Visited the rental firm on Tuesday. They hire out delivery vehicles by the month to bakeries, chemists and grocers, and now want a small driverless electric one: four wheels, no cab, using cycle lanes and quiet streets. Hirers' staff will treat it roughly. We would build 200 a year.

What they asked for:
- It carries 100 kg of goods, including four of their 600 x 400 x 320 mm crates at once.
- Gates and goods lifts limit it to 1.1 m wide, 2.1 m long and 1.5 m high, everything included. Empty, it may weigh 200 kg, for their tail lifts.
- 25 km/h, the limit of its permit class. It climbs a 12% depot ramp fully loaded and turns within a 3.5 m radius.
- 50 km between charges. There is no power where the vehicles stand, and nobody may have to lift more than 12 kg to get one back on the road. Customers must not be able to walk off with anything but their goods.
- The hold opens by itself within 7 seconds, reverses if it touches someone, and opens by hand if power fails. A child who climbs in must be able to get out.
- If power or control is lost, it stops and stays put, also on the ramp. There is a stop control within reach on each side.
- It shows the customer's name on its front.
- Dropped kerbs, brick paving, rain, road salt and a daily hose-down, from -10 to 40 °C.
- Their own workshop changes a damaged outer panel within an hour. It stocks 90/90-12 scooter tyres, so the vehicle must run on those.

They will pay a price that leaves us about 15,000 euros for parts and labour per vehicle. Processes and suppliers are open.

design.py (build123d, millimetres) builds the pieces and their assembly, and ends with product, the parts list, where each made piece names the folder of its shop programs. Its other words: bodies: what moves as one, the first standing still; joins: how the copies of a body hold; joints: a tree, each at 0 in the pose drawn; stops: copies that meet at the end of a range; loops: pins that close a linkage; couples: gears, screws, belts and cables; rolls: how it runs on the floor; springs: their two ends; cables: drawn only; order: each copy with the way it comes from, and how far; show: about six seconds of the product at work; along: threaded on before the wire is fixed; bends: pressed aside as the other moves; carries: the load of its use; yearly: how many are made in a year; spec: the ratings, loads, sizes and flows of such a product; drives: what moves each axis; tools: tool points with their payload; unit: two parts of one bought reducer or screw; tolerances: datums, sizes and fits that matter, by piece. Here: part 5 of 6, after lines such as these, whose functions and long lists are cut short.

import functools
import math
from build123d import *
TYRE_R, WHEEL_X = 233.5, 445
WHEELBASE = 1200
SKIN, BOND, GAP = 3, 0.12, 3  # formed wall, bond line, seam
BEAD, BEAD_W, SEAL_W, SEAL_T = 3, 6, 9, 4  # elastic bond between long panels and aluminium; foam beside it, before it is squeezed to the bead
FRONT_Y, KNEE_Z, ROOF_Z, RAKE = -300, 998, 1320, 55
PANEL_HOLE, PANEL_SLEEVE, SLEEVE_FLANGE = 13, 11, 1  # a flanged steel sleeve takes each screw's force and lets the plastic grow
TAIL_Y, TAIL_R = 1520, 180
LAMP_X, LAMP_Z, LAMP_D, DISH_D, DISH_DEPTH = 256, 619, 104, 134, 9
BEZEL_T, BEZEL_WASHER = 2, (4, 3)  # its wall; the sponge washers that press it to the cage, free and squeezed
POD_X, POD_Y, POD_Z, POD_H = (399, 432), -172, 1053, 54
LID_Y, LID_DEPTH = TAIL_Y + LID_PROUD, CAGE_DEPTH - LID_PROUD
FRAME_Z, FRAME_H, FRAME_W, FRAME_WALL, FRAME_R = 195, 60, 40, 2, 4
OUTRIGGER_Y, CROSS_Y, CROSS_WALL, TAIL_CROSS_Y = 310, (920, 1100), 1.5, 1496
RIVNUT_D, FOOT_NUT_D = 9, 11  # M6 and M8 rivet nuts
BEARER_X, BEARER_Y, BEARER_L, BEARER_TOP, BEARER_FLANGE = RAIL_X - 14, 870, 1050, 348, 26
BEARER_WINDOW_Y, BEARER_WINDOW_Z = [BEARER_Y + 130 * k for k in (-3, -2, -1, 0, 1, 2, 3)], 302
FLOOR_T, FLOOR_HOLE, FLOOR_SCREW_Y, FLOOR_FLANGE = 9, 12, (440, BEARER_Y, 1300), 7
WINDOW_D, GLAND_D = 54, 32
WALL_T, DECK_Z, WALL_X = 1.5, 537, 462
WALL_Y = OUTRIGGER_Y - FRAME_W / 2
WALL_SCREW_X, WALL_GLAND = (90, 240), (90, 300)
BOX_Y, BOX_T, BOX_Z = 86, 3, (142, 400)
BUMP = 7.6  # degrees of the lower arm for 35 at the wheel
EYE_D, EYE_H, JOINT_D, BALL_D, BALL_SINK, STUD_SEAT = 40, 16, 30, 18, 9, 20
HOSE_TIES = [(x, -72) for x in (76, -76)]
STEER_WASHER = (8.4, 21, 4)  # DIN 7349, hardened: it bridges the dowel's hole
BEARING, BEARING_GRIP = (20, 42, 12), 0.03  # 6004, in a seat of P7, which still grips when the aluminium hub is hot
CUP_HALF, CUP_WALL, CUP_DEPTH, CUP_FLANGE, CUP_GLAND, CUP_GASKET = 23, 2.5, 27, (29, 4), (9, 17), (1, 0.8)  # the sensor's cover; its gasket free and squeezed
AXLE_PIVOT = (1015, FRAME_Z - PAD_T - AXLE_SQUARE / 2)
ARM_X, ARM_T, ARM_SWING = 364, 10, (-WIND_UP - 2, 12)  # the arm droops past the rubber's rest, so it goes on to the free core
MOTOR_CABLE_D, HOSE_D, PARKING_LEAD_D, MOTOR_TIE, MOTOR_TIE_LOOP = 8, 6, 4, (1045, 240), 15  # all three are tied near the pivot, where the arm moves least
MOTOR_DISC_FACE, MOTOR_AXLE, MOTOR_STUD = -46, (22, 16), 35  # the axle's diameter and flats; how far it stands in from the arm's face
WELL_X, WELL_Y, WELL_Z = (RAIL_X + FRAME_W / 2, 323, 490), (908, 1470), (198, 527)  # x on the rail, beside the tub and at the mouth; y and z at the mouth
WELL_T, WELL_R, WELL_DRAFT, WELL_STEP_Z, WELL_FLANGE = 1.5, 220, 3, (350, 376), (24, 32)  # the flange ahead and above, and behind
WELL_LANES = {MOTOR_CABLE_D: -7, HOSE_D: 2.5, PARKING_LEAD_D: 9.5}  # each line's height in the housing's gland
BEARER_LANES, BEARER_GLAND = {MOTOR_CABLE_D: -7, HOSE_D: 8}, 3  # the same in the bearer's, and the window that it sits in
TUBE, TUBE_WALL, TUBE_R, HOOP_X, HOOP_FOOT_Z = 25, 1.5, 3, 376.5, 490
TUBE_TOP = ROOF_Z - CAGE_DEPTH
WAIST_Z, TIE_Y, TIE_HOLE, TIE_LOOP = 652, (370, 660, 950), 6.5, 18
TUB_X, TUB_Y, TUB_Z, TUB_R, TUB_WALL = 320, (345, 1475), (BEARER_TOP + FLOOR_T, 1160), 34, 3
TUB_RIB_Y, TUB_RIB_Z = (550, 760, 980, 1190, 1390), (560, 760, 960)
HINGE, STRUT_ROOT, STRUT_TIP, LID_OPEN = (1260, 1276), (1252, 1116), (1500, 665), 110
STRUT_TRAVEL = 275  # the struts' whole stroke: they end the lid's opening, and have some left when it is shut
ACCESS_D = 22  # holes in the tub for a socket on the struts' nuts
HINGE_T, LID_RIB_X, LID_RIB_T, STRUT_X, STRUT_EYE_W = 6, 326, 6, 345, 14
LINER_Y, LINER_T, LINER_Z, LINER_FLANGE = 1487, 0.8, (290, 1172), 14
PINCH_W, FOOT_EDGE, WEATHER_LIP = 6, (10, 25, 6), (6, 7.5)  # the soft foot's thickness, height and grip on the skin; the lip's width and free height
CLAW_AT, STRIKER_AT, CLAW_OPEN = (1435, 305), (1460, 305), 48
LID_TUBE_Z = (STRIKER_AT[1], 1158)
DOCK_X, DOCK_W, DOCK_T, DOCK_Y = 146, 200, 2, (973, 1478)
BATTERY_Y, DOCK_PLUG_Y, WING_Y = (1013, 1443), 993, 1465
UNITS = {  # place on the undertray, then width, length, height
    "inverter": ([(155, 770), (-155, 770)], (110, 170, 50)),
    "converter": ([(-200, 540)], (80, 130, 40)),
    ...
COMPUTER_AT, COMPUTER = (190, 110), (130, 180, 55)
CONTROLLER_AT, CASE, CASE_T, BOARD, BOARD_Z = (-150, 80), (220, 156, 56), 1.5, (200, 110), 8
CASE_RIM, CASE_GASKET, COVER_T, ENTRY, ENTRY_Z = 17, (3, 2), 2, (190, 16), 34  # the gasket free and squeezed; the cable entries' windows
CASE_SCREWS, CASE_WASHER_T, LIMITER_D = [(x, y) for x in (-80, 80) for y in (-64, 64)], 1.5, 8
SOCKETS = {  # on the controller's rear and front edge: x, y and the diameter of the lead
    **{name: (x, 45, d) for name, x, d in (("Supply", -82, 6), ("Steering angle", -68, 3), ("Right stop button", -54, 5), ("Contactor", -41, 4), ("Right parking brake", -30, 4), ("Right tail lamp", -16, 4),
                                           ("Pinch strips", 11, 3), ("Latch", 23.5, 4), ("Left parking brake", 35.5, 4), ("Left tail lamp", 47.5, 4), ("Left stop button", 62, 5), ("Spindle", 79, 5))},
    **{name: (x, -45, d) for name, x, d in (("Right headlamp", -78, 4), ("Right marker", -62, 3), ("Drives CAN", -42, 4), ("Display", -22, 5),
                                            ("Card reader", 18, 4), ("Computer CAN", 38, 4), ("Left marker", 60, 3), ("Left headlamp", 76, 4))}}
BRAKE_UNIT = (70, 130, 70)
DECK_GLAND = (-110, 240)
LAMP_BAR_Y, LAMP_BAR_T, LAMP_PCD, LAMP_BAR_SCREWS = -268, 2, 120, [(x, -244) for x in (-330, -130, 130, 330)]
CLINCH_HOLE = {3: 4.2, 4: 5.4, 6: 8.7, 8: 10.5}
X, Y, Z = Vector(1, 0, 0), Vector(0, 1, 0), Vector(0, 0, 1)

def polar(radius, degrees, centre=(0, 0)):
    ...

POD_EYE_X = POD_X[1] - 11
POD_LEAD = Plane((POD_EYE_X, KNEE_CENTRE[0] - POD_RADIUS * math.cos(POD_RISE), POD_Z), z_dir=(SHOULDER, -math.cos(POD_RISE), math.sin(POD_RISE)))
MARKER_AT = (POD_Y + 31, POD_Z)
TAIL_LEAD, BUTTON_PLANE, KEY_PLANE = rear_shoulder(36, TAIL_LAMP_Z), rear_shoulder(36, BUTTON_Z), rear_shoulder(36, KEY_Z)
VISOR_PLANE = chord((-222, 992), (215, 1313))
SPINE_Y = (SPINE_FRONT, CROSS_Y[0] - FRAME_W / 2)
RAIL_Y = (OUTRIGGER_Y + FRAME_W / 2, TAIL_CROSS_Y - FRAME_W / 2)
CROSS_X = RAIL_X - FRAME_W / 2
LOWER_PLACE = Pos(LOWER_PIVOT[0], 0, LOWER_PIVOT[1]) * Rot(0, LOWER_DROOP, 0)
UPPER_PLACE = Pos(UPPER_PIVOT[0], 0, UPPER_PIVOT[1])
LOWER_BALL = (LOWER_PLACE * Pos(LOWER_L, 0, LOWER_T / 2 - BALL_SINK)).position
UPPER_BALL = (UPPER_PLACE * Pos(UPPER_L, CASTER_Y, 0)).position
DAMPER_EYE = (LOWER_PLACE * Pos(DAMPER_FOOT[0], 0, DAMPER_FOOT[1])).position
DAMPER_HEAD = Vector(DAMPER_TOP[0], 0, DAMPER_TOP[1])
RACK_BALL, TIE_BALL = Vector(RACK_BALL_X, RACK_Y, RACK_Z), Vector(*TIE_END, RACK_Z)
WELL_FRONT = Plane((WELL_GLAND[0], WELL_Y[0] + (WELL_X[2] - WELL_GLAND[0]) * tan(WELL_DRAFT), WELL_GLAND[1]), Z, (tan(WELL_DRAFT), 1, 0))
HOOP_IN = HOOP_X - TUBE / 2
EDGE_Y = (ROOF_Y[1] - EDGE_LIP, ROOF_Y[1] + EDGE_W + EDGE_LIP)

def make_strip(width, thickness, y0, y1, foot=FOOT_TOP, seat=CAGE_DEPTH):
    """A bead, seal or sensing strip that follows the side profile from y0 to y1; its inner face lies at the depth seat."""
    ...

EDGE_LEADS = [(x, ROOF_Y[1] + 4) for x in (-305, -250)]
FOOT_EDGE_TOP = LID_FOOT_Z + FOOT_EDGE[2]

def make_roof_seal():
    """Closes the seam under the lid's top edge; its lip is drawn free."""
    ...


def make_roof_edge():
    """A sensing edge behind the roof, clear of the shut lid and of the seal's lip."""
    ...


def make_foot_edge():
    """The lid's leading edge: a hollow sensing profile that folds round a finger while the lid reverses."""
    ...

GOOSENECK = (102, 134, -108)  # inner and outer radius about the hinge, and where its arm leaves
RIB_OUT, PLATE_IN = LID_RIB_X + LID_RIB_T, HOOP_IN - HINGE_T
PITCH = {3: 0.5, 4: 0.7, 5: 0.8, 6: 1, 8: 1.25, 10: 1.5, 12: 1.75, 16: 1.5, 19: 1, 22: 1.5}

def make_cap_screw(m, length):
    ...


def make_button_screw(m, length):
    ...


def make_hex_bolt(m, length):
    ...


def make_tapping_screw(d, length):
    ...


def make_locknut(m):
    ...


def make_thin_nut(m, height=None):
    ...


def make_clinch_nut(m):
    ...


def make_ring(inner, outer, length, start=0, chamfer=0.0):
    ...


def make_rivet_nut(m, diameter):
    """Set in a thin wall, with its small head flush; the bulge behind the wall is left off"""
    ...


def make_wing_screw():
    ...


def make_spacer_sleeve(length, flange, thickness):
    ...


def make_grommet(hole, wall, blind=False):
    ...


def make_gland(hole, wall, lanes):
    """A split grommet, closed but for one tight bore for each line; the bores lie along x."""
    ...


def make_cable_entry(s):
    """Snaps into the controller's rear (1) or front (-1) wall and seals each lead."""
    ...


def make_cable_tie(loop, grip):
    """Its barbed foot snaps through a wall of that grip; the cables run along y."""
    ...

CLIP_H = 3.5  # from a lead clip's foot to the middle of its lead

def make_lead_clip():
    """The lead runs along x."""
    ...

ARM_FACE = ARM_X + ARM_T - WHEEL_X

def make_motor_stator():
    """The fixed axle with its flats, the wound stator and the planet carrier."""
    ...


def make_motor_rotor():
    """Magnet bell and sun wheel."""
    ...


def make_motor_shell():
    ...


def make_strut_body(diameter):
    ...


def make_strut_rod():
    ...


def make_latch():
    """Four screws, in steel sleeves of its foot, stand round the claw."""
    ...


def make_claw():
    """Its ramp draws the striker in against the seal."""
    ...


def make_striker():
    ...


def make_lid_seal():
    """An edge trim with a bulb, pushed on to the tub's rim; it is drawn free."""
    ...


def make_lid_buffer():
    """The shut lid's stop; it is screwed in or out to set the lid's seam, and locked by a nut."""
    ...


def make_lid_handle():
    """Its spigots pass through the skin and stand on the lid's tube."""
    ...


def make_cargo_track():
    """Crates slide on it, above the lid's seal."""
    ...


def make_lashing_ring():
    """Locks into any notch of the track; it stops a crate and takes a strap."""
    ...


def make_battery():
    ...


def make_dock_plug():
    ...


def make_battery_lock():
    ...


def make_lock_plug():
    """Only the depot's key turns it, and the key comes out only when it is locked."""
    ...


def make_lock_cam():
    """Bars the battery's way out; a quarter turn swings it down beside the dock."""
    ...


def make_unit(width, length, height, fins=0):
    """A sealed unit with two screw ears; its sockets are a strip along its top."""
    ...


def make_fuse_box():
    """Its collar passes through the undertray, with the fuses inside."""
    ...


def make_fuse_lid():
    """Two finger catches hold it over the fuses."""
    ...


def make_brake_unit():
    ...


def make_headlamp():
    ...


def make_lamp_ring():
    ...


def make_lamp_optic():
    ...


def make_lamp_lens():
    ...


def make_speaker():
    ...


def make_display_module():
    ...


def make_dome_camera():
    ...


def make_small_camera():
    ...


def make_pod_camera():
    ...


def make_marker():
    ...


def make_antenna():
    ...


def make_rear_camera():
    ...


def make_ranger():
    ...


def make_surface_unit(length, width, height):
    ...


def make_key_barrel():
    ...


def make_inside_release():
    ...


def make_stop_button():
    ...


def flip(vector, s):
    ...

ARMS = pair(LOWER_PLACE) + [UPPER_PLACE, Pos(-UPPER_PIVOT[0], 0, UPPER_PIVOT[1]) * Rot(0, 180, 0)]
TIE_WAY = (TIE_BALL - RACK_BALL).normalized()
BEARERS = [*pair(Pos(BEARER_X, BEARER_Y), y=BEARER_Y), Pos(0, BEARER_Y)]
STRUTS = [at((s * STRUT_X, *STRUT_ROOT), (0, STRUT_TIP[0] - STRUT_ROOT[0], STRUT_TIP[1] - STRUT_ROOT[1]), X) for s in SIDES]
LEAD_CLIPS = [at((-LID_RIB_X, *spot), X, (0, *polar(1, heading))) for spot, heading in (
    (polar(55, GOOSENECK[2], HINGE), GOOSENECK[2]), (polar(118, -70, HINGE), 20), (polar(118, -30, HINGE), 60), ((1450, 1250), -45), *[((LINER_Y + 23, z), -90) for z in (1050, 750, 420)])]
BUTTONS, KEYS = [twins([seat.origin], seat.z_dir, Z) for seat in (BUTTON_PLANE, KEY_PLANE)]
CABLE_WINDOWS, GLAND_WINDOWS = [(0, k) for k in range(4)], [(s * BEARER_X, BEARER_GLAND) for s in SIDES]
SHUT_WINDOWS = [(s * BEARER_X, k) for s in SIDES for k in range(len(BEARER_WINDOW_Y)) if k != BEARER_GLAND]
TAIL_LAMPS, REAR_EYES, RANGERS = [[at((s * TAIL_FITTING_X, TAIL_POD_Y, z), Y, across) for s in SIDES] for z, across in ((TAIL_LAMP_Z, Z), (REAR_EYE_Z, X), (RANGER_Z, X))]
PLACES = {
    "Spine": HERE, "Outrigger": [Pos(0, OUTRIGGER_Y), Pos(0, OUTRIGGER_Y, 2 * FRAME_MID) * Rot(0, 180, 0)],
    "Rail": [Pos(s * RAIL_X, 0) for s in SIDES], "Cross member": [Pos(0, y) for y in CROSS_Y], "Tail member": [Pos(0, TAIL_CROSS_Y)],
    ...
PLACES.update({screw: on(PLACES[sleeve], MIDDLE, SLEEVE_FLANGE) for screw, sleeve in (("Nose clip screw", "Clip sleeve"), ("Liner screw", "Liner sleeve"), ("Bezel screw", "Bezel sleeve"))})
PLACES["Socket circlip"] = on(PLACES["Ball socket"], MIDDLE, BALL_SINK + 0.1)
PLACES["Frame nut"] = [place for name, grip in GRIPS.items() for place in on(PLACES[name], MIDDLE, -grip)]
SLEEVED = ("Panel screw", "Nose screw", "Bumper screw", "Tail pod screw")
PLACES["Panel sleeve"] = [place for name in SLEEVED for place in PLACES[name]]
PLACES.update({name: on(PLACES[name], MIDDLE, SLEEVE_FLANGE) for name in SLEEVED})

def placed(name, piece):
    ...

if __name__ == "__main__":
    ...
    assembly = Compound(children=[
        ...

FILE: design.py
        *placed("Spindle lead tie", make_cable_tie(SOCKETS["Spindle"][2], HINGE_T)),  # Spindle lead tie
        *placed("Lid lead clip", make_lead_clip()),  # Lid lead clip
        *placed("Liner sleeve", make_spacer_sleeve(WELL_T, 20, SLEEVE_FLANGE)),  # Liner sleeve
        *placed("Bezel sleeve", make_spacer_sleeve(BEZEL_T + BEZEL_WASHER[1], 20, SLEEVE_FLANGE)),  # Bezel sleeve
        *placed("Bezel washer", make_ring(PANEL_SLEEVE, 20, BEZEL_WASHER[0])),  # Bezel washer
        *placed("Floor sleeve", make_spacer_sleeve(FLOOR_T + TUB_WALL, 28, FLOOR_FLANGE)),  # Floor sleeve
        *placed("Steering arm washer", make_ring(*STEER_WASHER)),  # Steering arm washer
        *placed("Motor stator", make_motor_stator()),  # Motor stator
        *placed("Motor rotor", make_motor_rotor()),  # Motor rotor
        *placed("Motor shell", make_motor_shell()),  # Motor shell
        *placed("Motor bearing inner ring", make_ring(BEARING[0], 27, BEARING[2])),  # Motor bearing inner ring
        *placed("Motor bearing outer ring", make_ring(27.1, BEARING[1], BEARING[2])),  # Motor bearing outer ring
        *placed("Inverter", make_unit(*UNITS["inverter"][1], fins=5)),  # Inverter
        *placed("Converter", make_unit(*UNITS["converter"][1], fins=3)),  # Converter
        *placed("Steering driver", make_unit(*UNITS["steering driver"][1], fins=2)),  # Steering driver

        *placed("Fuse box", make_fuse_box()),  # Fuse box
        *placed("Contactor", make_unit(*UNITS["contactor"][1])),  # Contactor
        *placed("Fuse box lid", make_fuse_lid()),  # Fuse box lid
        *placed("Pack switch", make_unit(*UNITS["pack switch"][1], fins=2)),  # Pack switch
        *placed("Backup battery", make_unit(*UNITS["backup battery"][1])),  # Backup battery
        *placed("Brake actuator", make_brake_unit()),  # Brake actuator
        *placed("Computer", make_unit(*COMPUTER, fins=6)),  # Computer
        *placed("Battery", make_battery()),  # Battery
        *placed("Dock plug", make_dock_plug()),  # Dock plug
        *placed("Wing screw", make_wing_screw()),  # Wing screw
        *placed("Battery lock", make_battery_lock()),  # Battery lock
        *placed("Battery lock plug", make_lock_plug()),  # Battery lock plug
        *placed("Lock cam", make_lock_cam()),  # Lock cam
        *placed("Lock nut", make_thin_nut(19, 4)),  # Lock nut
        *placed("Lid buffer", make_lid_buffer()),  # Lid buffer
        *placed("Lid seal", make_lid_seal()),  # Lid seal
        *placed("Lid handle", make_lid_handle()),  # Lid handle
        *placed("Cargo track", make_cargo_track()),  # Cargo track
        *placed("Lashing ring", make_lashing_ring()),  # Lashing ring
        *placed("Side bead", make_strip(BEAD_W, BEAD, FRONT_Y, TAIL_Y)),  # Side bead
        *placed("Lid bead", make_strip(BEAD_W, BEAD, HINGE[0] + GOOSENECK[0], LID_Y, FOOT_EDGE_TOP + 2, LID_DEPTH)),  # Lid bead
        *placed("Hoop seal", make_strip(SEAL_W, SEAL_T, FRONT_Y, EDGE_Y[0])),  # Hoop seal
        *placed("Pinch strip", make_strip(PINCH_W, BEAD, EDGE_Y[1] + 5, LID_Y, FOOT_EDGE_TOP, LID_DEPTH)),  # Pinch strip
        *placed("Foot edge", make_foot_edge()),  # Foot edge
        *placed("Weather lip", make_strip(*WEATHER_LIP, EDGE_Y[1] + 0.5, LID_Y, FOOT_EDGE_TOP + 3)),  # Weather lip
        *placed("Roof seal", make_roof_seal()),  # Roof seal
        *placed("Roof edge", make_roof_edge()),  # Roof edge
        *placed("Grommet", make_grommet(GLAND_D, WALL_T)),  # Grommet
        *placed("Bearer grommet", make_grommet(WINDOW_D, 2)),  # Bearer grommet
        *placed("Bearer gland", make_gland(WINDOW_D, 2, BEARER_LANES)),  # Bearer gland
        *placed("Liner gland", make_gland(GLAND_D, WELL_T, WELL_LANES)),  # Liner gland
        *placed("Bearer plug", make_grommet(WINDOW_D, 2, blind=True)),  # Bearer plug
        *placed("Tub plug", make_grommet(ACCESS_D, TUB_WALL, blind=True)),  # Tub plug
        *placed("Sensor grommet", make_grommet(CUP_GLAND[0], CUP_WALL)),  # Sensor grommet
        *placed("Rear cable entry", make_cable_entry(1)),  # Rear cable entry
        *placed("Front cable entry", make_cable_entry(-1)),  # Front cable entry
        *placed("Headlamp", make_headlamp()),  # Headlamp
        *placed("Headlamp ring", make_lamp_ring()),  # Headlamp ring
        *placed("Headlamp optic", make_lamp_optic()),  # Headlamp optic
        *placed("Headlamp lens", make_lamp_lens()),  # Headlamp lens
        *placed("Speaker", make_speaker()),  # Speaker
        *placed("Display module", make_display_module()),  # Display module
        *placed("Dome camera", make_dome_camera()),  # Dome camera
        *placed("Front camera", make_small_camera()),  # Front camera
        *placed("Pod camera", make_pod_camera()),  # Pod camera
        *placed("Marker lamp", make_marker()),  # Marker lamp
        *placed("Antenna", make_antenna()),  # Antenna
        *placed("Rear camera", make_rear_camera()),  # Rear camera
        *placed("Ranger", make_ranger()),  # Ranger
        *placed("Card reader", make_surface_unit(80, 60, 13)),  # Card reader
        *placed("Tail lamp", make_surface_unit(160, 44, 14)),  # Tail lamp
        *placed("Stop button", make_stop_button()),  # Stop button
        *placed("Key release", make_key_barrel()),  # Key release
        *placed("Main switch", make_key_barrel()),  # Main switch
        *placed("Inside release", make_inside_release()),  # Inside release
        *placed("Button nut", make_ring(22, 30, 7)),  # Button nut
        *placed("Spindle strut", make_strut_body(24)),  # Spindle strut
        *placed("Spindle strut rod", make_strut_rod()),  # Spindle strut rod
        *placed("Gas strut", make_strut_body(20)),  # Gas strut
        *placed("Gas strut rod", make_strut_rod()),  # Gas strut rod
        *placed("Latch", make_latch()),  # Latch
        *placed("Latch claw", make_claw()),  # Latch claw
        *placed("Striker", make_striker()),  # Striker
        *placed("Foot nut", make_rivet_nut(8, FOOT_NUT_D)),  # Foot nut
        *placed("Frame nut", make_rivet_nut(6, RIVNUT_D)),  # Frame nut
        *placed("Bumper nut", make_rivet_nut(6, RIVNUT_D)),  # Bumper nut
        *placed("Cage nut", make_rivet_nut(6, RIVNUT_D)),  # Cage nut
        *placed("Belt nut", make_rivet_nut(6, RIVNUT_D)),  # Belt nut
        *placed("Striker nut", make_rivet_nut(6, RIVNUT_D)),  # Striker nut
        *placed("Handle nut", make_rivet_nut(6, RIVNUT_D)),  # Handle nut
        *placed("Tail pod nut", make_rivet_nut(6, RIVNUT_D)),  # Tail pod nut
        *placed("Strut nut", make_clinch_nut(8)),  # Strut nut
        *placed("Housing nut", make_clinch_nut(6)),  # Housing nut
        *placed("Nose nut", make_clinch_nut(6)),  # Nose nut
        *placed("Dock nut", make_clinch_nut(6)),  # Dock nut
        *placed("Bearer nut", make_clinch_nut(6)),  # Bearer nut
        *placed("Rib nut", make_clinch_nut(6)),  # Rib nut
        *placed("Cover nut", make_clinch_nut(6)),  # Cover nut
        *placed("Latch nut", make_clinch_nut(6)),  # Latch nut
        *placed("Bezel nut", make_clinch_nut(6)),  # Bezel nut
        *placed("Brake unit nut", make_clinch_nut(4)),  # Brake unit nut
        *placed("Undertray nut", make_clinch_nut(4)),  # Undertray nut
        *placed("Plug nut", make_clinch_nut(4)),  # Plug nut
        *placed("Deck nut", make_clinch_nut(4)),  # Deck nut
        *placed("Lamp nut", make_clinch_nut(4)),  # Lamp nut
        *placed("Magnet", make_ring(0, 6, 2.5)),  # Magnet
        *placed("Bush screw", make_ring(0, 5, 8, -8)),  # Bush screw
        *placed("Set screw", make_ring(0, 4, 5, -5)),  # Set screw
        *placed("Lid washer", make_ring(8.4, 16, 1.6)),  # Lid washer
        *placed("Motor washer", make_ring(17, 30, 3)),  # Motor washer
        *placed("Stub axle washer", make_ring(17, 30, 3)),  # Stub axle washer
        *placed("Pivot screw", make_cap_screw(8, 20)),  # Pivot screw
        *placed("Rear caliper screw", make_cap_screw(8, 20)),  # Rear caliper screw
        *placed("Steering arm screw", make_cap_screw(8, 35)),  # Steering arm screw
        *placed("Front caliper screw", make_cap_screw(6, 20)),  # Front caliper screw
        *placed("Housing screw", make_cap_screw(6, 60)),  # Housing screw
        *placed("Motor screw", make_cap_screw(5, 12)),  # Motor screw
        *placed("Disc screw", make_button_screw(5, 12)),  # Disc screw
        *placed("Cam screw", make_button_screw(5, 8)),  # Cam screw
        *placed("Striker screw", make_button_screw(6, 16)),  # Striker screw
        *placed("Cleat screw", make_button_screw(6, 10)),  # Cleat screw
        *placed("Sensor screw", make_button_screw(3, 8)),  # Sensor screw
        *placed("Display screw", make_button_screw(3, 8)),  # Display screw
        *placed("Standoff", make_ring(3, CLINCH_HOLE[3], BOARD_Z)),  # Standoff
        *placed("Gasket spacer", make_ring(4.3, LIMITER_D, CASE_GASKET[1])),  # Gasket spacer
        *placed("Sealing washer", make_ring(4.3, 9, CASE_WASHER_T)),  # Sealing washer
        *placed("Controller cover nut", make_clinch_nut(4)),  # Controller cover nut
        *placed("Board screw", make_button_screw(3, 8)),  # Board screw
        *placed("Controller cover screw", make_button_screw(4, 10)),  # Controller cover screw
        *placed("Sensor cover screw", make_button_screw(3, 10)),  # Sensor cover screw
        *placed("Unit screw", make_button_screw(4, 10)),  # Unit screw
        *placed("Brake actuator screw", make_button_screw(4, 10)),  # Brake actuator screw
        *placed("Plug screw", make_button_screw(4, 10)),  # Plug screw
        *placed("Deck unit screw", make_button_screw(4, 10)),  # Deck unit screw
        *placed("Lamp screw", make_button_screw(4, 10)),  # Lamp screw
        *placed("Panel screw", make_button_screw(6, 12)),  # Panel screw
        *placed("Nose screw", make_button_screw(6, 12)),  # Nose screw
        *placed("Roof screw", make_button_screw(6, 16)),  # Roof screw
        *placed("Bumper screw", make_button_screw(6, 12)),  # Bumper screw
        *placed("Bezel screw", make_button_screw(6, 16)),  # Bezel screw
        *placed("Undertray screw", make_button_screw(6, 12)),  # Undertray screw
        *placed("Splash tray screw", make_button_screw(6, 12)),  # Splash tray screw
        *placed("Tail pod screw", make_button_screw(6, 12)),  # Tail pod screw
        *placed("Dock screw", make_button_screw(6, 12)),  # Dock screw
        *placed("Bearer screw", make_button_screw(6, 12)),  # Bearer screw
        *placed("Rib screw", make_button_screw(6, 12)),  # Rib screw
        *placed("Liner screw", make_button_screw(6, 12)),  # Liner screw
        *placed("Wall screw", make_button_screw(6, 12)),  # Wall screw
        *placed("Deck screw", make_button_screw(6, 12)),  # Deck screw
        *placed("Latch screw", make_button_screw(6, 16)),  # Latch screw
        *placed("Floor screw", make_button_screw(6, 30)),  # Floor screw
        *placed("Nose clip screw", make_button_screw(6, 20)),  # Nose clip screw
        *placed("Handle screw", make_button_screw(6, 25)),  # Handle screw
        *placed("Damper bolt", make_hex_bolt(8, 45)),  # Damper bolt
        *placed("Wheel bolt", make_hex_bolt(10, 25)),  # Wheel bolt
        *placed("Axle bolt", make_hex_bolt(8, 25)),  # Axle bolt
        *placed("Foot bolt", make_hex_bolt(8, 25)),  # Foot bolt
        *placed("Arm bolt", make_cap_screw(10, 65)),  # Arm bolt
        *placed("Hinge bolt", make_hex_bolt(8, 55)),  # Hinge bolt
        *placed("Strut bolt", make_hex_bolt(8, 40)),  # Strut bolt
        *placed("Clip screw", make_tapping_screw(4.8, 13)),  # Clip screw
        *placed("Damper nut", make_locknut(8)),  # Damper nut
        *placed("Axle nut", make_locknut(8)),  # Axle nut
        *placed("Lid nut", make_locknut(8)),  # Lid nut
        *placed("Stud nut", make_locknut(10)),  # Stud nut
        *placed("Arm nut", make_locknut(10)),  # Arm nut
        *placed("Stub axle nut", make_locknut(16)),  # Stub axle nut
        *placed("Hub nut", make_locknut(16)),  # Hub nut
        *placed("Motor nut", make_locknut(16)),  # Motor nut
        *placed("Tie rod nut", make_thin_nut(10)),  # Tie rod nut
        *placed("Buffer nut", make_thin_nut(6, 3.2)),  # Buffer nut
        *placed("Camera nut", make_thin_nut(12)),  # Camera nut
        *placed("Release nut", make_thin_nut(12)),  # Release nut
        *placed("Fitting nut", make_thin_nut(16)),  # Fitting nut
    ])


# ---------------------------------------------------------------- product
def every(*names):
    return [f"{name}-{k + 1}" for name in names for k in range(len(PLACES[name]))]


def share(part, parts, *names):
    """One of so many equal shares of each piece's copies; parts count from 1."""
    return [copy for name in names for copies in [every(name)] for copy in copies[(part - 1) * len(copies) // parts:part * len(copies) // parts]]


def made(material, finish, *names):
    return {name: {"folder": name.lower().replace(" ", "_"), "material": material, "finish": finish} for name in names}


def standard(size, *names, **look):
    return {name: {"bought": size, **look} for name in names}


def unit(name, finish, material, grams, threads=None, **flags):
    return {"bought": name, "finish": finish, "material": material, "grams": grams, **({"threads": threads} if threads else {}), **flags}


def thread(male, m, start, end):
    return {"male": male, "d": m, "pitch": PITCH[m], "from": list(start), "to": list(end)}


def stem_thread(m, seat=0):
    return [thread(True, m, (0, 0, seat), (0, 0, seat - 14))]


def joined(how, copies, hosts):
    """Joins the copies to the hosts, which share them equally."""
    hosts = [hosts] if isinstance(hosts, str) else hosts
    return [[copy, hosts[k * len(hosts) // len(copies)], how] for k, copy in enumerate(copies)]


def put(copies, way=None, travel=30, **more):
    return {"put": [copies] if isinstance(copies, str) else copies, **({"from": list(Vector(way).normalized()), "travel": travel} if way is not None else {}), **more}


def driven(copies, travel=30):
    """Puts each screw or nut in along its own axis."""
    ways = {}
    for copy in copies:
        name, number = copy.rsplit("-", 1)
        way = Plane(PLACES[name][int(number) - 1]).z_dir
        ways.setdefault(tuple(round(v, 4) + 0.0 for v in way), []).append(copy)
    return [put(group, way, travel) for way, group in ways.items()]


def group(name, steps, way, travel):
    return [{"group": name, "steps": steps}, put("@" + name, way, travel)]


STEEL, S355, SHEET_ALLOY, BAR_ALLOY, TUBE_ALLOY = "mild steel S235", "structural steel S355", "aluminium 5052-H32", "aluminium 6061-T6", "aluminium 6063-T6"
SILVER, CHARCOAL = "#d6d7d9 paint", "#2b2b2c plastic"
BALL_JOINT, ROD_END, INNER_JOINT = "sealed press-in ball joint 30 mm, M10 stud", "sealed tie rod end M10", "axial ball joint M10"
DAMPER = "coil-over damper 260 mm with bump buffer; dual-rate spring, 142 free, 35 N/mm down to 125 and 90 N/mm beyond"
WHEEL = "wheel 12 x 2.15 with tubeless tyre 90/90-12"
STEERING_MOTOR = "brushless gearmotor 48 V 100 W with encoder, power-off brake and 50:1 planetary gearbox"
TORSION_UNIT = "rubber torsion suspension unit 34 x 120, 70 N m at 18 degrees and 220 N m at 30"
HUB_MOTOR = "hub motor 48 V 750 W with 5:1 planetary reducer, Hall sensors and thermistor"
HEADLAMP, LATCH = "LED headlamp with light ring 12 V 15 W", "motor cinching latch 12 V 15 W, pulls 300 N, with closed switch and cable release"
SPINDLE, GAS_STRUT = f"spindle strut actuator 12 V 30 W, 500 N, {STRUT_TRAVEL} stroke, with Hall sensor", f"gas strut 200 N, {STRUT_TRAVEL} stroke"
FUSE_BOX = "through-panel fuse box 58 V, IP67, with two bus bars, fuses 2 x 50 A and 2 x 15 A"
BATTERY_LOCK = "keyed quarter-turn cam lock 19 x 16, IP65"
LID_EDGE = "pressure-sensitive safety edge set with moulded corners and 8k2 end resistor: two strips 6 x 3 and a hollow foot profile 10 x 25"
TRACK = "aluminium cargo track 34 x 12 with two quick-release lashing rings, 5 kN"
STUD_THREAD = [thread(True, 10, (0, 0, STUD_SEAT + 4), (0, 0, STUD_SEAT + 25))]
HANDS = [(1, 1, "left"), (2, -1, "right")]  # copy, side, name


def corner_bodies(k, hand):
    low, up = k, k + 2
    return {
        f"{hand} lower arm": [f"Lower arm-{k}", f"Damper bolt-{k}", f"Damper nut-{k}", *share(k, 2, "Damper lug"), *share(low, 4, "Pivot sleeve", "Pivot bush", "Joint eye", "Ball socket", "Socket circlip")],
        f"{hand} upper arm": [f"Upper arm-{k}", *share(up, 4, "Pivot sleeve", "Pivot bush", "Joint eye", "Ball socket", "Socket circlip")],
        f"{hand} knuckle": [f"Ball stud-{low}", f"Ball stud-{up}", *[f"Stud nut-{k + n}" for n in (0, 2, 4)],
                            *share(k, 2, "Knuckle", "Steering arm", "Steering arm washer", "Steering arm screw", "Ring dowel", "Rod end stud", "Stub axle", "Stub axle washer", "Stub axle nut", "Hub nut", "Bearing spacer", "Bearing inner ring", "Front caliper", "Front caliper screw")],
        f"{hand} front wheel": [*share(k, 2, "Hub", "Bearing outer ring", "Grease cap"), *share(k, 4, "Brake disc", "Disc screw", "Rim", "Tyre", "Wheel bolt")],
        f"{hand} tie rod": share(k, 2, "Tie rod", "Tie rod nut", "Rod end", "Inner joint stud", "Outer bellows tie"),
        f"{hand} damper": [f"Damper body-{k}"], f"{hand} damper rod": share(k, 2, "Damper rod", "Damper buffer"),
        f"{hand} trailing arm": share(k, 2, "Trailing arm", "Arm clamp", "Torsion core", "Arm bolt", "Arm nut", "Motor stator", "Motor bearing inner ring", "Motor washer", "Motor nut", "Rear caliper", "Rear caliper screw"),
        f"{hand} rear wheel": [*share(k, 2, "Motor shell", "Motor bearing outer ring"), *share(k + 2, 4, "Brake disc", "Disc screw", "Rim", "Tyre", "Wheel bolt")],
        f"{hand} rotor": [f"Motor rotor-{k}"], f"{hand} lock cam": share(k, 2, "Battery lock plug", "Lock cam", "Cam screw")}


def joint(name, kind, base, moves, point, axis, **more):
    return {"name": name, "type": kind, "on": base, "moves": moves, "at": list(Vector(point)), "axis": list(Vector(axis).normalized()), **more}


def corner_joints(k, s, hand):
    wheel, rear = (s * WHEEL_X, 0, TYRE_R), (s * WHEEL_X, WHEELBASE, TYRE_R)
    return [
        joint(f"{hand} suspension", "hinge", "frame", f"{hand} lower arm", flip(LOWER_PLACE.position, s), -s * Y, range=[-BUMP, BUMP]),
        joint(f"{hand} upper arm", "hinge", "frame", f"{hand} upper arm", flip(UPPER_PLACE.position, s), -s * Y),
        joint(f"{hand} knuckle", "ball", f"{hand} lower arm", f"{hand} knuckle", flip(LOWER_BALL, s), flip(UPPER_BALL - LOWER_BALL, s)),
        joint(f"{hand} front wheel", "hinge", f"{hand} knuckle", f"{hand} front wheel", wheel, X),
        joint(f"{hand} tie rod", "ball", "rack", f"{hand} tie rod", flip(RACK_BALL, s), flip(TIE_WAY, s)),
        joint(f"{hand} damper", "hinge", f"{hand} lower arm", f"{hand} damper", flip(DAMPER_EYE, s), Y),
        joint(f"{hand} damper stroke", "slide", f"{hand} damper", f"{hand} damper rod", flip(DAMPER_HEAD, s), flip(DAMPER_HEAD - DAMPER_EYE, s)),
        joint(f"{hand} trailing arm", "hinge", "frame", f"{hand} trailing arm", (s * ARM_X, *AXLE_PIVOT), X, range=list(ARM_SWING), holds_by=[share(k, 2, "Torsion cord")[0], f"Torsion core-{k}"]),
        joint(f"{hand} drive", "hinge", f"{hand} trailing arm", f"{hand} rear wheel", rear, X),
        joint(f"{hand} rotor", "hinge", f"{hand} trailing arm", f"{hand} rotor", rear, X)]


def corner_loops(s, hand):
    return [{"type": "ball", "between": [f"{hand} upper arm", f"{hand} knuckle"], "at": list(flip(UPPER_BALL, s)), "axis": [0, 0, 1]},
            {"type": "ball", "between": [f"{hand} tie rod", f"{hand} knuckle"], "at": list(flip(TIE_BALL, s)), "axis": [0, 0, 1]},
            {"between": [f"{hand} damper rod", "frame"], "at": list(flip(DAMPER_HEAD, s)), "axis": [0, 1, 0]}]


def strut_joints(s, name):
    way = (0, STRUT_TIP[0] - STRUT_ROOT[0], STRUT_TIP[1] - STRUT_ROOT[1])
    return [joint(f"{name} swing", "hinge", "frame", name, (s * STRUT_X, *STRUT_ROOT), X), joint(f"{name} stroke", "slide", name, f"{name} rod", (s * STRUT_X, *STRUT_TIP), way)]


def fitted(host, way, travel, *fasteners):
    """Puts a piece in, then its screws and nuts."""
    return [put(host, way, travel), *[step for copies in fasteners for step in driven(copies)]]


def sleeved(screws, travel=30):
    """Each screw's sleeve, then the screws."""
    return [*driven([f"Panel sleeve-{every(*SLEEVED).index(screw) + 1}" for screw in screws], travel), *driven(screws, travel)]


def with_nuts(host, nuts, way, travel):
    return group(host.lower(), [put(host), *driven(nuts)], way, travel)


def wishbone_steps(n, arm, lugs=None):
    up = Plane(PLACES["Ball socket"][n - 1]).z_dir
    return [put(arm), put(f"Pivot sleeve-{n}", -Plane(ARMS[n - 1]).x_dir), put(f"Joint eye-{n}", -up), *([put(lugs, up)] if lugs else []),
            *driven(share(n, 4, "Pivot bush")), put(f"Pivot pin-{n}", Y, 180), put([f"Ball socket-{n}", f"Ball stud-{n}"], -up, 70), put(f"Socket circlip-{n}", up, 50)]


def damper_bolt_steps(n):
    return [put(f"Damper bolt-{n}", -Y, 48), put(f"Damper nut-{n}", Y, 20)]


def front_corner_steps(k, s, hand):
    out, bearings = s * X, [[f"Bearing inner ring-{n}", f"Bearing outer ring-{n}"] for n in (2 * k - 1, 2 * k)]
    hub = [put(f"Hub-{k}"), put(bearings[0], -out), put(f"Bearing spacer-{k}", out, 50), put(bearings[1], out), *fitted(f"Brake disc-{k}", -out, 30, share(k, 4, "Disc screw"))]
    upright = [*wishbone_steps(k, f"Lower arm-{k}", share(k, 2, "Damper lug")), put(f"Knuckle-{k}", Z), put(f"Stud nut-{k}", path=[[0, 0, 13.2], [-s * 50, 0, 0]]),
               put(f"Stub axle-{k}", out, 70), put(f"Stub axle washer-{k}", -out), put(f"Stub axle nut-{k}", -out), *group(f"{hand} hub", hub, out, 80), put(f"Hub nut-{k}", out), put(f"Grease cap-{k}", out),
               *fitted(f"Front caliper-{k}", -Y, 70, share(k, 2, "Front caliper screw")), put(share(k, 2, "Ring dowel"), Z), *fitted(f"Steering arm-{k}", Z, 30, share(k, 2, "Steering arm washer")),
               *driven(share(k, 2, "Steering arm screw"), 40)]
    return [*group(f"{hand} upper wishbone", wishbone_steps(k + 2, f"Upper arm-{k}"), out, 60), *driven([f"Pivot screw-{k + 2}", f"Pivot screw-{k + 6}"]),
            put(share(k, 2, "Damper body", "Damper rod", "Damper buffer", "Damper spring"), flip(DAMPER_EYE - DAMPER_HEAD, s), 150), *damper_bolt_steps(k + 2),
            *group(f"{hand} upright", upright, -Z, 80), *driven([f"Pivot screw-{k}", f"Pivot screw-{k + 4}"]), *damper_bolt_steps(k), put(f"Stud nut-{k + 2}", -Z, 20)]


def tie_rod_steps(k, s, hand):
    way, (inner, outer) = flip(TIE_WAY, s), share(k, 2, "Tie rod nut")
    return [put(share(k, 2, "Inner joint socket", "Inner joint stud"), s * X, 40), put(f"Bellows-{k}", s * X, 145), put(share(k, 2, "Bellows tie", "Outer bellows tie"), in_place="tied"),
            put(inner, way), put(f"Tie rod-{k}", way),
            *group(f"{hand} rod end", [put(share(k, 2, "Rod end", "Rod end stud")), put(outer, -way)], way, 30)]


def rear_corner_steps(k, s, hand):
    out = s * X
    arm = [put(share(k, 2, "Motor stator", "Motor rotor", "Motor shell", "Motor bearing inner ring", "Motor bearing outer ring")),
           *fitted(f"Brake disc-{k + 2}", -out, 70, share(k + 2, 4, "Disc screw")),
           *group(f"{hand} arm weldment", [put(f"Trailing arm-{k}"), put(f"Arm clamp-{k}", out)], -out, 40), put(f"Motor washer-{k}", -out), put(f"Motor nut-{k}", -out),
           *fitted(f"Rear caliper-{k}", Z, 60, share(k, 2, "Rear caliper screw"))]
    return [*with_nuts(f"{hand.capitalize()} arch liner-1", [f"Liner gland-{k}"], out, 100), *driven(share(k, 2, "Liner sleeve", "Motor cable tie")), *driven(share(k, 2, "Liner screw")),
            *fitted(share(k, 2, "Torsion housing", "Torsion core", "Torsion cord"), -Z, 30, share(k, 2, "Axle bolt")),
            put(share(2 * k - 1, 4, "Axle nut"), Z), put(share(2 * k, 4, "Axle nut"), path=[[0, 0, 16], [s * 170, 0, 0]]),
            put(f"Stop buffer-{k}", out), *group(f"{hand} drive unit", arm, out, 60), *driven([f"Arm bolt-{k}"], 70), *driven([f"Arm nut-{k}"])]


def dock_steps(k, hand):
    dock = [put(f"Dock-{k}"), *driven(share(k, 2, "Plug nut", "Dock nut")), *fitted(f"Dock plug-{k}", Z, 50, share(k, 2, "Plug screw"))]
    return [*group(f"{hand} dock", dock, Z, 50), *driven(share(k, 2, "Dock screw")), *fitted(f"Lid buffer-{k}", Y, 30, [f"Buffer nut-{k}"]),
            *fitted(share(k, 2, "Battery lock", "Battery lock plug"), Y, 30, [f"Lock nut-{k}"]), *fitted(f"Lock cam-{k}", -Y, 30, [f"Cam screw-{k}"])]


def side_steps(k, s, hand):
    name, out = hand.capitalize(), s * X
    pod = [put(f"{name} pod-1"), put(f"Pod camera-{k}", -Y), put(f"Marker lamp-{k}", out)]
    tail_pod = [put(f"{name} tail pod-1"), *driven(share(k, 2, "Tail lamp", "Rear camera", "Ranger")), *driven([f"Fitting nut-{k + n}" for n in (2, 4, 6)])]
    fitting = driven(["Main switch-1"], 40) if s > 0 else [*fitted("Card reader-1", out, 30, ["Fitting nut-2"]), *driven(["Key release-1"], 40)]
    panel = [put(f"{name} side-1"), *group(f"{hand} pod", pod, flip(POD_LEAD.z_dir, s), 30), *driven(share(k, 2, "Tail pod nut")), *driven([f"Stop button-{k}"], 40), *fitting, *driven([f"Button nut-{k}", f"Button nut-{k + 2}"], 40)]
    return [put(f"Side bead-{k}", out), *group(f"{hand} side", panel, out, 120), put(f"{name} skirt-1", out, 130), *sleeved(share(k, 2, "Panel screw")),
            *group(f"{hand} tail pod", tail_pod, flip(TAIL_LEAD.z_dir, s), 30), *sleeved(share(k, 2, "Tail pod screw"), 60)]


def strut_steps(k, s, name):
    out = s * X
    return [put(f"Hinge sleeve-{k}", out), put(f"Strut sleeve-{k + 2}", out), put([f"{name}-1", f"{name} rod-1"], out), put(f"Strut sleeve-{k}", out),
            put(f"Lid washer-{k + 4}", out), put(f"Strut bolt-{k + 2}", out, 45)]


def hinge_steps(k, s):
    return [put(f"Lid washer-{k}", -s * X), put(f"Hinge bolt-{k}", -s * X, 60), put(f"Lid nut-{k}", s * X),
            *[put(f"{name}-{k + 2}", path=[[-s, 0, 0], [0, -120, 0], [0, 0, 250]]) for name in ("Lid washer", "Lid nut")], put(f"Strut bolt-{k}", s * X, 60)]


def for_both(steps):
    return [step for hand in HANDS for step in steps(*hand)]


def member_at(place):
    """The frame's tube in which a rivet nut sits."""
    x, y, _ = place.position
    k = 1 if x > 0 else 2
    if y > RAIL_Y[1]:
        return "Tail member-1"
    if y < RAIL_Y[0]:
        return f"Outrigger-{k}"
    return f"Rail-{k}" if abs(x) > CROSS_X else "Spine-1" if y < SPINE_Y[1] else f"Cross member-{1 if y < CROSS_Y[1] else 2}"


def bearer_steps(k, nuts):
    grommets = [copy for copy, (x, _) in zip(every("Bearer grommet", "Bearer gland", "Bearer plug"), CABLE_WINDOWS + GLAND_WINDOWS + SHUT_WINDOWS) if x == BEARERS[k - 1].position.X]
    return group(f"bearer {k}", [put(f"Floor bearer-{k}"), *driven(nuts), *driven(grommets)], Z, 100)


RIB_NUT_HOSTS = [f"Side rib-{k + n}" for k in (1, 2) for n in (0, 0, 2, 2, 0, 2)]
FRAME_STEPS = [
    put("Spine-1"), *with_nuts("Bulkhead-1", every("Housing nut"), -Y, 210), put(every("Damper tower"), Z), put("Bulkhead-2", -Y),
    *with_nuts("Box plate-1", every("Brake unit nut"), Z, 30), put("Box plate-2", -Z), *with_nuts("Nose bracket-1", every("Nose nut"), -Y, 30),
    put("Cross member-1", Y), *for_both(lambda k, s, hand: [put(f"Shear web-{k}", s * X, 110), put(f"Outrigger-{k}", s * X), put(f"Rail-{k}", s * X), put(f"Axle pad-{k}", -Z), put(f"Stop pin-{k}", s * X, 120)]),
    put("Cross member-2", Z, 70), put("Tail member-1", Y), *with_nuts("Latch bracket-1", every("Latch nut"), -Y, 30), put(every("Lock post"), Z),
    *driven(every("Bumper nut", "Frame nut", "Foot nut", "Hose tie"))]
STEERING_STEPS = [
    put("Rack housing-1"), *driven(every("Rack bush")), *driven(every("Bush screw")), put("Rack-1", X, 250),
    *group("steering motor", [put(every("Steering motor", "Steering motor shaft")), *fitted("Pinion-1", -Z, 50, every("Set screw")), put("Magnet holder-1", -Z), put("Magnet-1", -Z)], Z, 60),
    *driven(every("Motor screw")), put(every("Pinion bearing inner ring", "Pinion bearing outer ring"), -Z), put("Pinion circlip-1", -Z),
    *fitted("Sensor board-1", -Z, 30, every("Sensor screw")), put("Sensor gasket-1", -Z), *fitted("Sensor cover-1", -Z, 30, every("Sensor cover screw"), every("Sensor grommet")), *for_both(tie_rod_steps)]
TRAY_STEPS = [put("Undertray-1"), *driven(every("Undertray nut")), *fitted(every(*[name.capitalize() for name in UNITS]), Z, 30, every("Unit screw")), put("Fuse box lid-1", -Z)]
CONTROLLER_STEPS = [put("Controller tray-1"), put(every("Standoff", "Controller cover nut"), -Z), *fitted("Controller board-1", Z, 60, every("Board screw")),
                    put("Rear cable entry-1", Y), put("Front cable entry-1", -Y), put("Controller gasket-1", Z)]
LAMP_BAR_STEPS = [put("Lamp bar-1"), *driven(every("Lamp nut")), *[put(share(k, 2, "Headlamp", "Headlamp ring", "Headlamp optic", "Headlamp lens"), -Y, 60) for k in (1, 2)],
                  *fitted("Speaker-1", -Y, 30, every("Lamp screw"))]
DECK_STEPS = [put("Deck-1"), *driven(every("Deck nut", "Cover nut")), *driven(every("Grommet")), put("Computer-1", Z), *group("controller", CONTROLLER_STEPS, Z, 30),
              *group("lamp bar", LAMP_BAR_STEPS, Z, 30), *driven(every("Sealing washer"), 70), *driven(every("Deck unit screw")),
              put(every("Gasket spacer"), Z), *fitted("Controller cover-1", Z, 30, every("Controller cover screw")), *fitted(every("Left arch clip", "Right arch clip"), Z, 30, every("Clip screw"))]
CAGE_STEPS = [put("Hoop-1"), put(every("Cross tube")[:-1], -X), put("Hoop-2", -X),
              *for_both(lambda k, s, hand: [put(f"Post-{k}", s * X), put([f"Belt tube-{k}", f"Waist tube-{k}", f"Display gusset-{k}"], s * X),
                                            put([f"Cage foot-{k}", f"Cage foot-{k + 2}"], -Z), put([f"Hinge plate-{k}", f"Leg gusset-{k}"], -s * X, 60)]),
              put("Cross tube-4", -Z), put("Camera bracket-1", -Z, 130), put(every("Bezel tab"), -Y),
              put(every("Tub stay"), Z), put(every("Sill packer"), -Y), put("Front sill-1", -Y), *driven(every("Cage nut", "Belt nut", "Bezel nut", "Cable tie", "Spindle lead tie")),
              put(every("Roof gasket"), Z), *for_both(lambda k, s, hand: [put([f"Hoop seal-{k}", f"Weather lip-{k}"], s * X)])]
BEZEL_STEPS = [put("Display bezel-1"), *[put(module, -Y, 200) for module in every("Display module")], *driven(every("Display screw"))]
FRONT_STEPS = [put("Front panel-1"), put("Visor-1", -VISOR_PLANE.z_dir), put(every("Panel hook"), -Z), put(every("Panel cleat"), Y)]
LID_STEPS = [put("Lid rib-1"), put(every("Lid tube"), -X), *fitted("Lid rib-2", -X, 30, every("Striker nut", "Handle nut", "Strut nut"), every("Hinge bush", "Lid lead clip")),
             put("Lid liner-1", path=[[0, -40, 0], [0, 0, -920]]), *fitted("Striker-1", -Y, 30, every("Striker screw")),
             *strut_steps(1, 1, "Spindle strut"), *strut_steps(2, -1, "Gas strut"), put(every("Lid bead"), Y + Z), put("Lid skin-1", Y + Z, 60),
             put(every("Pinch strip", "Foot edge"), -Z), put("Lid handle-1", Y), *driven(every("Handle screw"), 60)]
ROOF_STEPS = [put("Roof-1"), put("Roof seal-1", -Z), put("Roof edge-1", Z), *fitted("Antenna-1", Z, 30, ["Fitting nut-1"])]
NOSE_STEPS = [put("Nose-1"), put(every("Left nose clip", "Right nose clip"), Y)]
TUB_STEPS = [put("Tub-1"), put("Lid seal-1", Y), *fitted("Inside release-1", X, 30, every("Release nut", "Tub plug"))]
# Bolts have locknuts; every screw in a tapped hole, rivet nut or clinch nut goes in with medium threadlocker.
# Front panel, roof, nose, bumper, tail pods and splash tray come off by their screws; sides and skirts are cut from their beads with a wire, like a windscreen.
# The fuses are changed from below, without tools. The undertray lowers 100 on the slack of its leads, and is then unplugged.
ORDER = [
    *FRAME_STEPS, *for_both(front_corner_steps), *for_both(rear_corner_steps),
    {"group": "steering gear", "steps": STEERING_STEPS}, put("@steering gear", path=[[0, 0, 30], [0, 100, 0]]), put(every("Housing screw"), Y, 65), *driven(share(3, 3, "Stud nut")),
    *fitted("Brake actuator-1", Z, 30, every("Brake actuator screw")), *group("undertray", TRAY_STEPS, -Z, 80), *driven(every("Undertray screw")),
    *fitted("Splash tray-1", -Z, 30, every("Splash tray screw")),
    *dock_steps(1, "left"), *dock_steps(2, "right"), *fitted(every("Latch", "Latch claw"), Z, 30, every("Latch screw")),
    *[step for k, s in ((1, 1), (2, -1), (3, 1), (4, -1)) for step in with_nuts(f"Side rib-{k}", [nut for nut, host in zip(every("Rib nut"), RIB_NUT_HOSTS) if host == f"Side rib-{k}"], s * X, 30)],
    *driven(every("Rib screw")), *bearer_steps(1, share(2, 2, "Bearer nut")), *bearer_steps(2, share(1, 2, "Bearer nut")), *bearer_steps(3, []), *driven(every("Bearer screw")),
    *group("floor", [put("Floor-1"), put(every("Battery keeper"), -Z)], Z, 30), *group("tub", TUB_STEPS, Z, 30), *driven(every("Floor sleeve")),
    *[put(share(k, 2, "Cargo track", "Lashing ring"), Z) for k in (1, 2)], *driven(every("Floor screw"), 90),
    *group("deck", DECK_STEPS, Z, 320), *driven(every("Wall screw")),
    *group("cage", CAGE_STEPS, Z, 1100), *[put(share(k, 4, "Foot bolt"), path=[[0, 0, 30], [0, 25, 0], [s * 200, 0, 0]]) for k, s, _ in HANDS],
    *driven(share(2, 2, "Foot bolt") + every("Deck screw")), *group("display", BEZEL_STEPS, -Y, 500),
    *fitted(every("Bezel washer"), -Y, 30, every("Bezel sleeve"), every("Bezel screw")), *driven(every("Dome camera", "Front camera"), 60), *driven(every("Camera nut")),
    put(every("Battery"), Y, 520), *driven(every("Wing screw")),  # the key turns the locks' cams down for this, and up again
    {"group": "lid", "steps": LID_STEPS}, put("@lid", Y, 300, aside={"Latch claw-1": [0, 0, 24]}),
    *hinge_steps(1, 1), *hinge_steps(2, -1), *group("roof", ROOF_STEPS, Z, 30), *driven(every("Roof sleeve")), *driven(every("Roof screw")), *for_both(side_steps),
    *driven(every("Nose pad")), *group("nose", NOSE_STEPS, (0, -4, -1), 150), put("Bumper-1", Y), *sleeved(every("Nose screw", "Bumper screw")), *driven(every("Clip sleeve")), *driven(every("Nose clip screw")),
    {"group": "front", "steps": FRONT_STEPS}, put("@front", path=[[0, -60, 0], [0, -200, 150]]), *driven(every("Cleat screw")),
    *[step for k in (1, 2, 3, 4) for step in fitted([f"Rim-{k}", f"Tyre-{k}"], (-1) ** (k + 1) * X, 120, share(k, 4, "Wheel bolt"))]]


def steered(angle):
    """On their leaning kingpins the inner wheel sinks and the outer one rises a little."""
    return {"steering": angle, **{f"{hand} suspension": (angle / 300) ** 2 - s * angle / 202 for _, s, hand in HANDS}}


def cable(d, out, into, *points, finish="black rubber"):
    """Leaves its first point toward out and meets its last one heading into. A point is x, y, z and, if it moves, its body."""
    spots = [Vector(*p[:3]) for p in points]
    legs = [(b - a).normalized() for a, b in zip(spots, spots[1:])]
    ways = [Vector(out), *[a + b for a, b in zip(legs, legs[1:])], Vector(into)]
    ways = [p[4] * p[4].dot(way) if len(p) > 4 else way for p, way in zip(points, ways)]
    fixed = [p[3] if len(p) > 3 else "frame" for p in points]
    return {"d": d, "finish": finish, "through": [[body, list(spot), [round(v, 3) for v in way.normalized()]] for body, spot, way in zip(fixed, spots, ways)]}


def guided(point, axis, body="frame"):
    """A cable's point in a gland, tie or clip, which it passes along this axis."""
    return *point, body, Vector(axis)

def terminal(name, along, k=0):
    """A socket on top of a unit on the undertray."""
    spots, size = UNITS[name]
    return spots[k][0], spots[k][1] + along, FRAME_Z + size[2]


def slack(start, goal, top=332):
    """From a socket on the undertray, a lead first leans away from its goal and arches up under the floor, so that the tray can be lowered."""
    socket = Vector(start)
    way = Vector(goal[0] - socket.X, goal[1] - socket.Y).normalized()
    return [start, *[(socket.X + way.X * run, socket.Y + way.Y * run, z) for run, z in ((-14, top - 42), (28, top))]]


def from_tray(start, *points, top=332):
    return [*slack(start, points[0], top), *points]


def over_spine(start, middle, end, top=332):
    return [*slack(start, middle, top), middle, *slack(end, middle, top)[::-1]]


def port(along):
    return COMPUTER_AT[0], COMPUTER_AT[1] + along, DECK_Z + COMPUTER[2]


def plug(name):
    """From a socket of the controller out through its cable entry."""
    x, y, _ = SOCKETS[name]
    wall = CASE[1] / 2 - abs(y)
    return [(CONTROLLER_AT[0] + x, CONTROLLER_AT[1] + y + math.copysign(out, y), DECK_Z + z) for out, z in ((0, BOARD_Z + 1.6), (6, ENTRY_Z - 6), (21, ENTRY_Z), (wall - 6, ENTRY_Z), (wall + 4, ENTRY_Z), (wall + 30, ENTRY_Z))]


def wall_way(s, lane):
    """Forward through a grommet in the wall; the lanes lie side by side."""
    x, z = polar(7.5, 72 * lane, (s * WALL_GLAND[0], WALL_GLAND[1]))
    return [(x, WALL_Y + dy, z) for dy in (22, -22)]


def deck_way(lane):
    return [(*polar(7.5, 72 * lane, DECK_GLAND), DECK_Z + dz) for dz in (-22, 18)]


def window(x, k, dy=0, dz=0):
    return x, BEARER_WINDOW_Y[k] + dy, BEARER_WINDOW_Z + dz


def flank(s, lane, end):
    """Rearward beside the tub as far as end, through the ties on the waist tube."""
    x, z = polar(5.8, 30 + 60 * lane, (s * (HOOP_IN - 5 - TIE_LOOP / 2), WAIST_Z))
    ties = [y for y in TIE_Y if y < end]
    return [(x - s * 14, WALL_Y + 20, z), *[(x, y, z) for y in (ties[0] - 15, *ties, ties[-1] + 15, end)]]


def bearer_way(s, d):
    """Out of the battery bay, through the gland in a floor bearer."""
    return [guided(window(s * (BEARER_X + out), BEARER_GLAND, 0, BEARER_LANES[d]), X) for out in (-3, 3)]


def well_way(s, d):
    """Into a wheel housing through its gland, and on through the tie over the arm's pivot."""
    dx, dz = {MOTOR_CABLE_D: (-2.4, -2.4), HOSE_D: (4.3, 1), PARKING_LEAD_D: (-0.5, 5.3)}[d]
    x, (y, z) = WELL_X[0] + WELL_T + 5 + MOTOR_TIE_LOOP / 2, MOTOR_TIE
    gland = [guided(flip(WELL_FRONT.from_local_coords((WELL_LANES[d], 0, run)), s), flip(WELL_FRONT.z_dir, s)) for run in (-4, 2)]
    return [*gland, *[guided((s * (x + dx), y + run, z + dz), Y) for run in (-3, 3)]]


def groove_way(s, lane):
    """Down the tub's last rib, behind the arch liner."""
    y = TUB_RIB_Y[-1] + 12 * lane
    return [(s * 336, y, 640), *[(s * (TUB_X - 1.5), y, z) for z in (550, 520, 420)], (s * 316, y, 381), (s * 305.5, y, 354), (s * 303, y + 8, 320)]


def hose_way(k, s):
    """Through a tie on the suspension box."""
    x, y = HOSE_TIES[k - 1]
    return [(x + s * step, y - step, BOX_Z[1] + BOX_T + 5 + HOSE_D / 2) for step in (-14, 0, 22)]


def release_way(lane):
    """Behind the right arch liner, over the rail and under the dock to the latch."""
    y = 1415 + 14 * lane
    return [*groove_way(-1, lane), (-285, y, 275), (-259, y, 254), (-225, y - 3, 236), (-90, 1335 - 14 * lane, 236), (-32, 1325 - 14 * lane, 246), (-15, 1365, 264 + 8 * lane), (-15, CLAW_AT[0] - 32, 266 + 8 * lane)]


def stem_end(place, length=14):
    return tuple((place * Pos(0, 0, -length)).position)


def edge_way(lead):
    """Down from the roof's sensing edge, through its seal."""
    return [guided((*EDGE_LEADS[lead], TUBE_TOP + dz), Z) for dz in (BEAD, -2)]


def lid_way():
    """From the hinge's axis through the clips on the right rib, and between tubes and skin to the lid's foot."""
    x, y = CLIP_H - LID_RIB_X, LINER_Y + TUBE + 3
    arm, elbow, neck, bend, *straight = [[guided((clip * Pos(run, 0, CLIP_H)).position, Plane(clip).x_dir, "lid") for run in (-3, 3)] for clip in LEAD_CLIPS]
    low, high = [[guided((x, y, z + run), Z, "lid") for run in (10, 0)] for z in LID_TUBE_Z]
    return [(x + 10, *polar(12, GOOSENECK[2], HINGE), "lid"), *arm, (x, *polar(108, GOOSENECK[2] + 8, HINGE), "lid"), *elbow, *neck, (x, 1396, 1276, "lid"), *bend, *high, *[p for clip in straight for p in clip], low[0], (x, LID_Y - SKIN - 1.5, FOOT_EDGE_TOP, "lid")]


def spindle_way():
    """Through the tie on the hinge plate, then in a loop that wraps under the strut's eye as the lid opens."""
    tie, height = PLACES["Spindle lead tie"][0], 5 + SOCKETS["Spindle"][2] / 2
    x = PLATE_IN - height
    return [(x, 1150, 1200), (x, 1215, 1250), (x, 1262, 1236), guided((tie * Pos(0, 0, height)).position, Plane(tie).y_dir), (x, 1190, 1140), (x - 2, 1172, 1085), (STRUT_X, 1198, 1054),
            *[(*(STRUTS[0] * Pos(0, out, 40)).position, "spindle") for out in (42, 12)]]


def side_cables(k, s, hand):
    name, arm, knuckle, wheel = hand.capitalize(), f"{hand} trailing arm", f"{hand} knuckle", (WHEELBASE, TYRE_R)
    lamp, lead, tail = (s * LAMP_X, LAMP_BAR_Y + 42, LAMP_Z), flip(POD_LEAD.origin, s), flip(TAIL_LEAD.origin, s)

    def pod_way(dz):
        return [(s * 330, -70, 800), tuple(lead + Vector(-s * 32, 38, dz - 30)), tuple(lead + Vector(-s * 2, -2, dz))]

    def tail_way(lane, dz):
        return [*flank(s, lane, 1060), (s * 352, 1170, 705 + dz), (s * 385, 1330, 745 + dz), *[tuple(tail + flip(TAIL_LEAD.z_dir, s) * out + Vector(0, dy, dz)) for out, dy in ((-22, -14), (-1.5, 0), (8, 18))]]

    return [
        cable(MOTOR_CABLE_D, Z, (s, 0, -0.7), *from_tray(terminal("inverter", 65, k - 1), *bearer_way(s, MOTOR_CABLE_D), top=340), *well_way(s, MOTOR_CABLE_D), (s * 322, 1092, 264),
              (s * 321, 1160, 310, arm), (s * 319, 1194, 284, arm), (s * 324, WHEELBASE, TYRE_R + 17, arm), (s * (WHEEL_X + ARM_FACE - MOTOR_STUD), *wheel, arm), finish="orange plastic"),
        cable(PARKING_LEAD_D, Z, Y, *plug(f"{name} parking brake"), (s * 230 - 30, 270, 620), *flank(s, 4, 710), (s * 346, 790, 540), (s * 346, 850, 325), *well_way(s, PARKING_LEAD_D),
              (s * 332, 1074, 272), (s * 336, 1074, 340, arm), (s * 345, 1108, 384, arm), (s * 364, 1152, 350, arm), (s * 368, WHEELBASE - 20, TYRE_R + 112, arm)),
        cable(HOSE_D, -Y, s * X, (30 + s * 12, 25, 425), (18 + s * 28, -22, 420), *hose_way(k, s), (s * 140, -118, 442), (s * 205, -122, 462), (s * 265, -108, 405),
              (s * 292, -92, 300), (s * 350, -81, 238, knuckle), (s * 398, -80, TYRE_R, knuckle)),
        cable(HOSE_D, Y, Y, (30 + s * 12, 65, 425), (62 + s * 10, 130, 420), (88, 215, 330), *wall_way(1, k)[::-1], *([(150, 420, 325), (235, 600, 330)] if s > 0 else [(70, 420, 320), window(0, 0, 8, -14), (-150, 560, 330)]),
              (s * 228, 790, 330), (s * 236, 852, 320), *bearer_way(s, HOSE_D), *well_way(s, HOSE_D),
              (s * 340, 1080, 268), (s * 346, 1078, 328, arm), (s * 358, 1106, 360, arm), (s * 380, 1146, 335, arm), (s * 384, WHEELBASE - 26, TYRE_R + 92, arm)),
        cable(4, Z, -Y, *plug(f"{name} headlamp"), (s * 215 - 25, -125, 600), lamp),
        cable(3, Z, s * X, *plug(f"{name} marker"), (s * 220 - 30, -80, 650), *pod_way(-3), (s * (POD_EYE_X - 1), MARKER_AT[0] + 9, POD_Z - 1), (s * (POD_X[1] - 3), *MARKER_AT)),
        cable(3, Z, -Y, port(-70 + 6 * s), (COMPUTER_AT[0] + s * 30, 10, 660), *pod_way(3), (s * POD_EYE_X, POD_Y + 24, POD_Z)),
        cable(4, Z, Y, *plug(f"{name} tail lamp"), (s * 230 - 30, 275, 630), *tail_way(1, 0), stem_end(TAIL_LAMPS[k - 1])),
        cable(3, Z, Y, port(42 + 3 * s), (s * 250, 260, 680), *tail_way(0, 5), (s * 420, 1502, 800), (s * 423, 1490, 842), stem_end(REAR_EYES[k - 1])),
        cable(3, Z, Y, port(55 + 3 * s), (s * 250, 268, 670), *tail_way(5, -5), (s * 420, 1502, 700), (s * 423, 1490, 662), stem_end(RANGERS[k - 1])),
        cable(5, Z, flip(BUTTON_PLANE.z_dir, s), *plug(f"{name} stop button"), (s * 230 - 40, 270, 640), *flank(s, 2, 1030), (s * 358, 1150, 730), (s * 378, 1375, 905), (s * 380, 1425, 937), stem_end(BUTTONS[k - 1], 34))]


BRAKE_PLUG = (-BRAKE_UNIT[1] / 2, 45, BOX_Z[1] + BOX_T + 29)
CABLES = [
    cable(12, Z, Y, *from_tray(terminal("pack switch", 38), (DOCK_X - 30, 800, 335), (DOCK_X, 915, 295), (DOCK_X, DOCK_PLUG_Y - 15, 285), top=322), finish="orange plastic"),
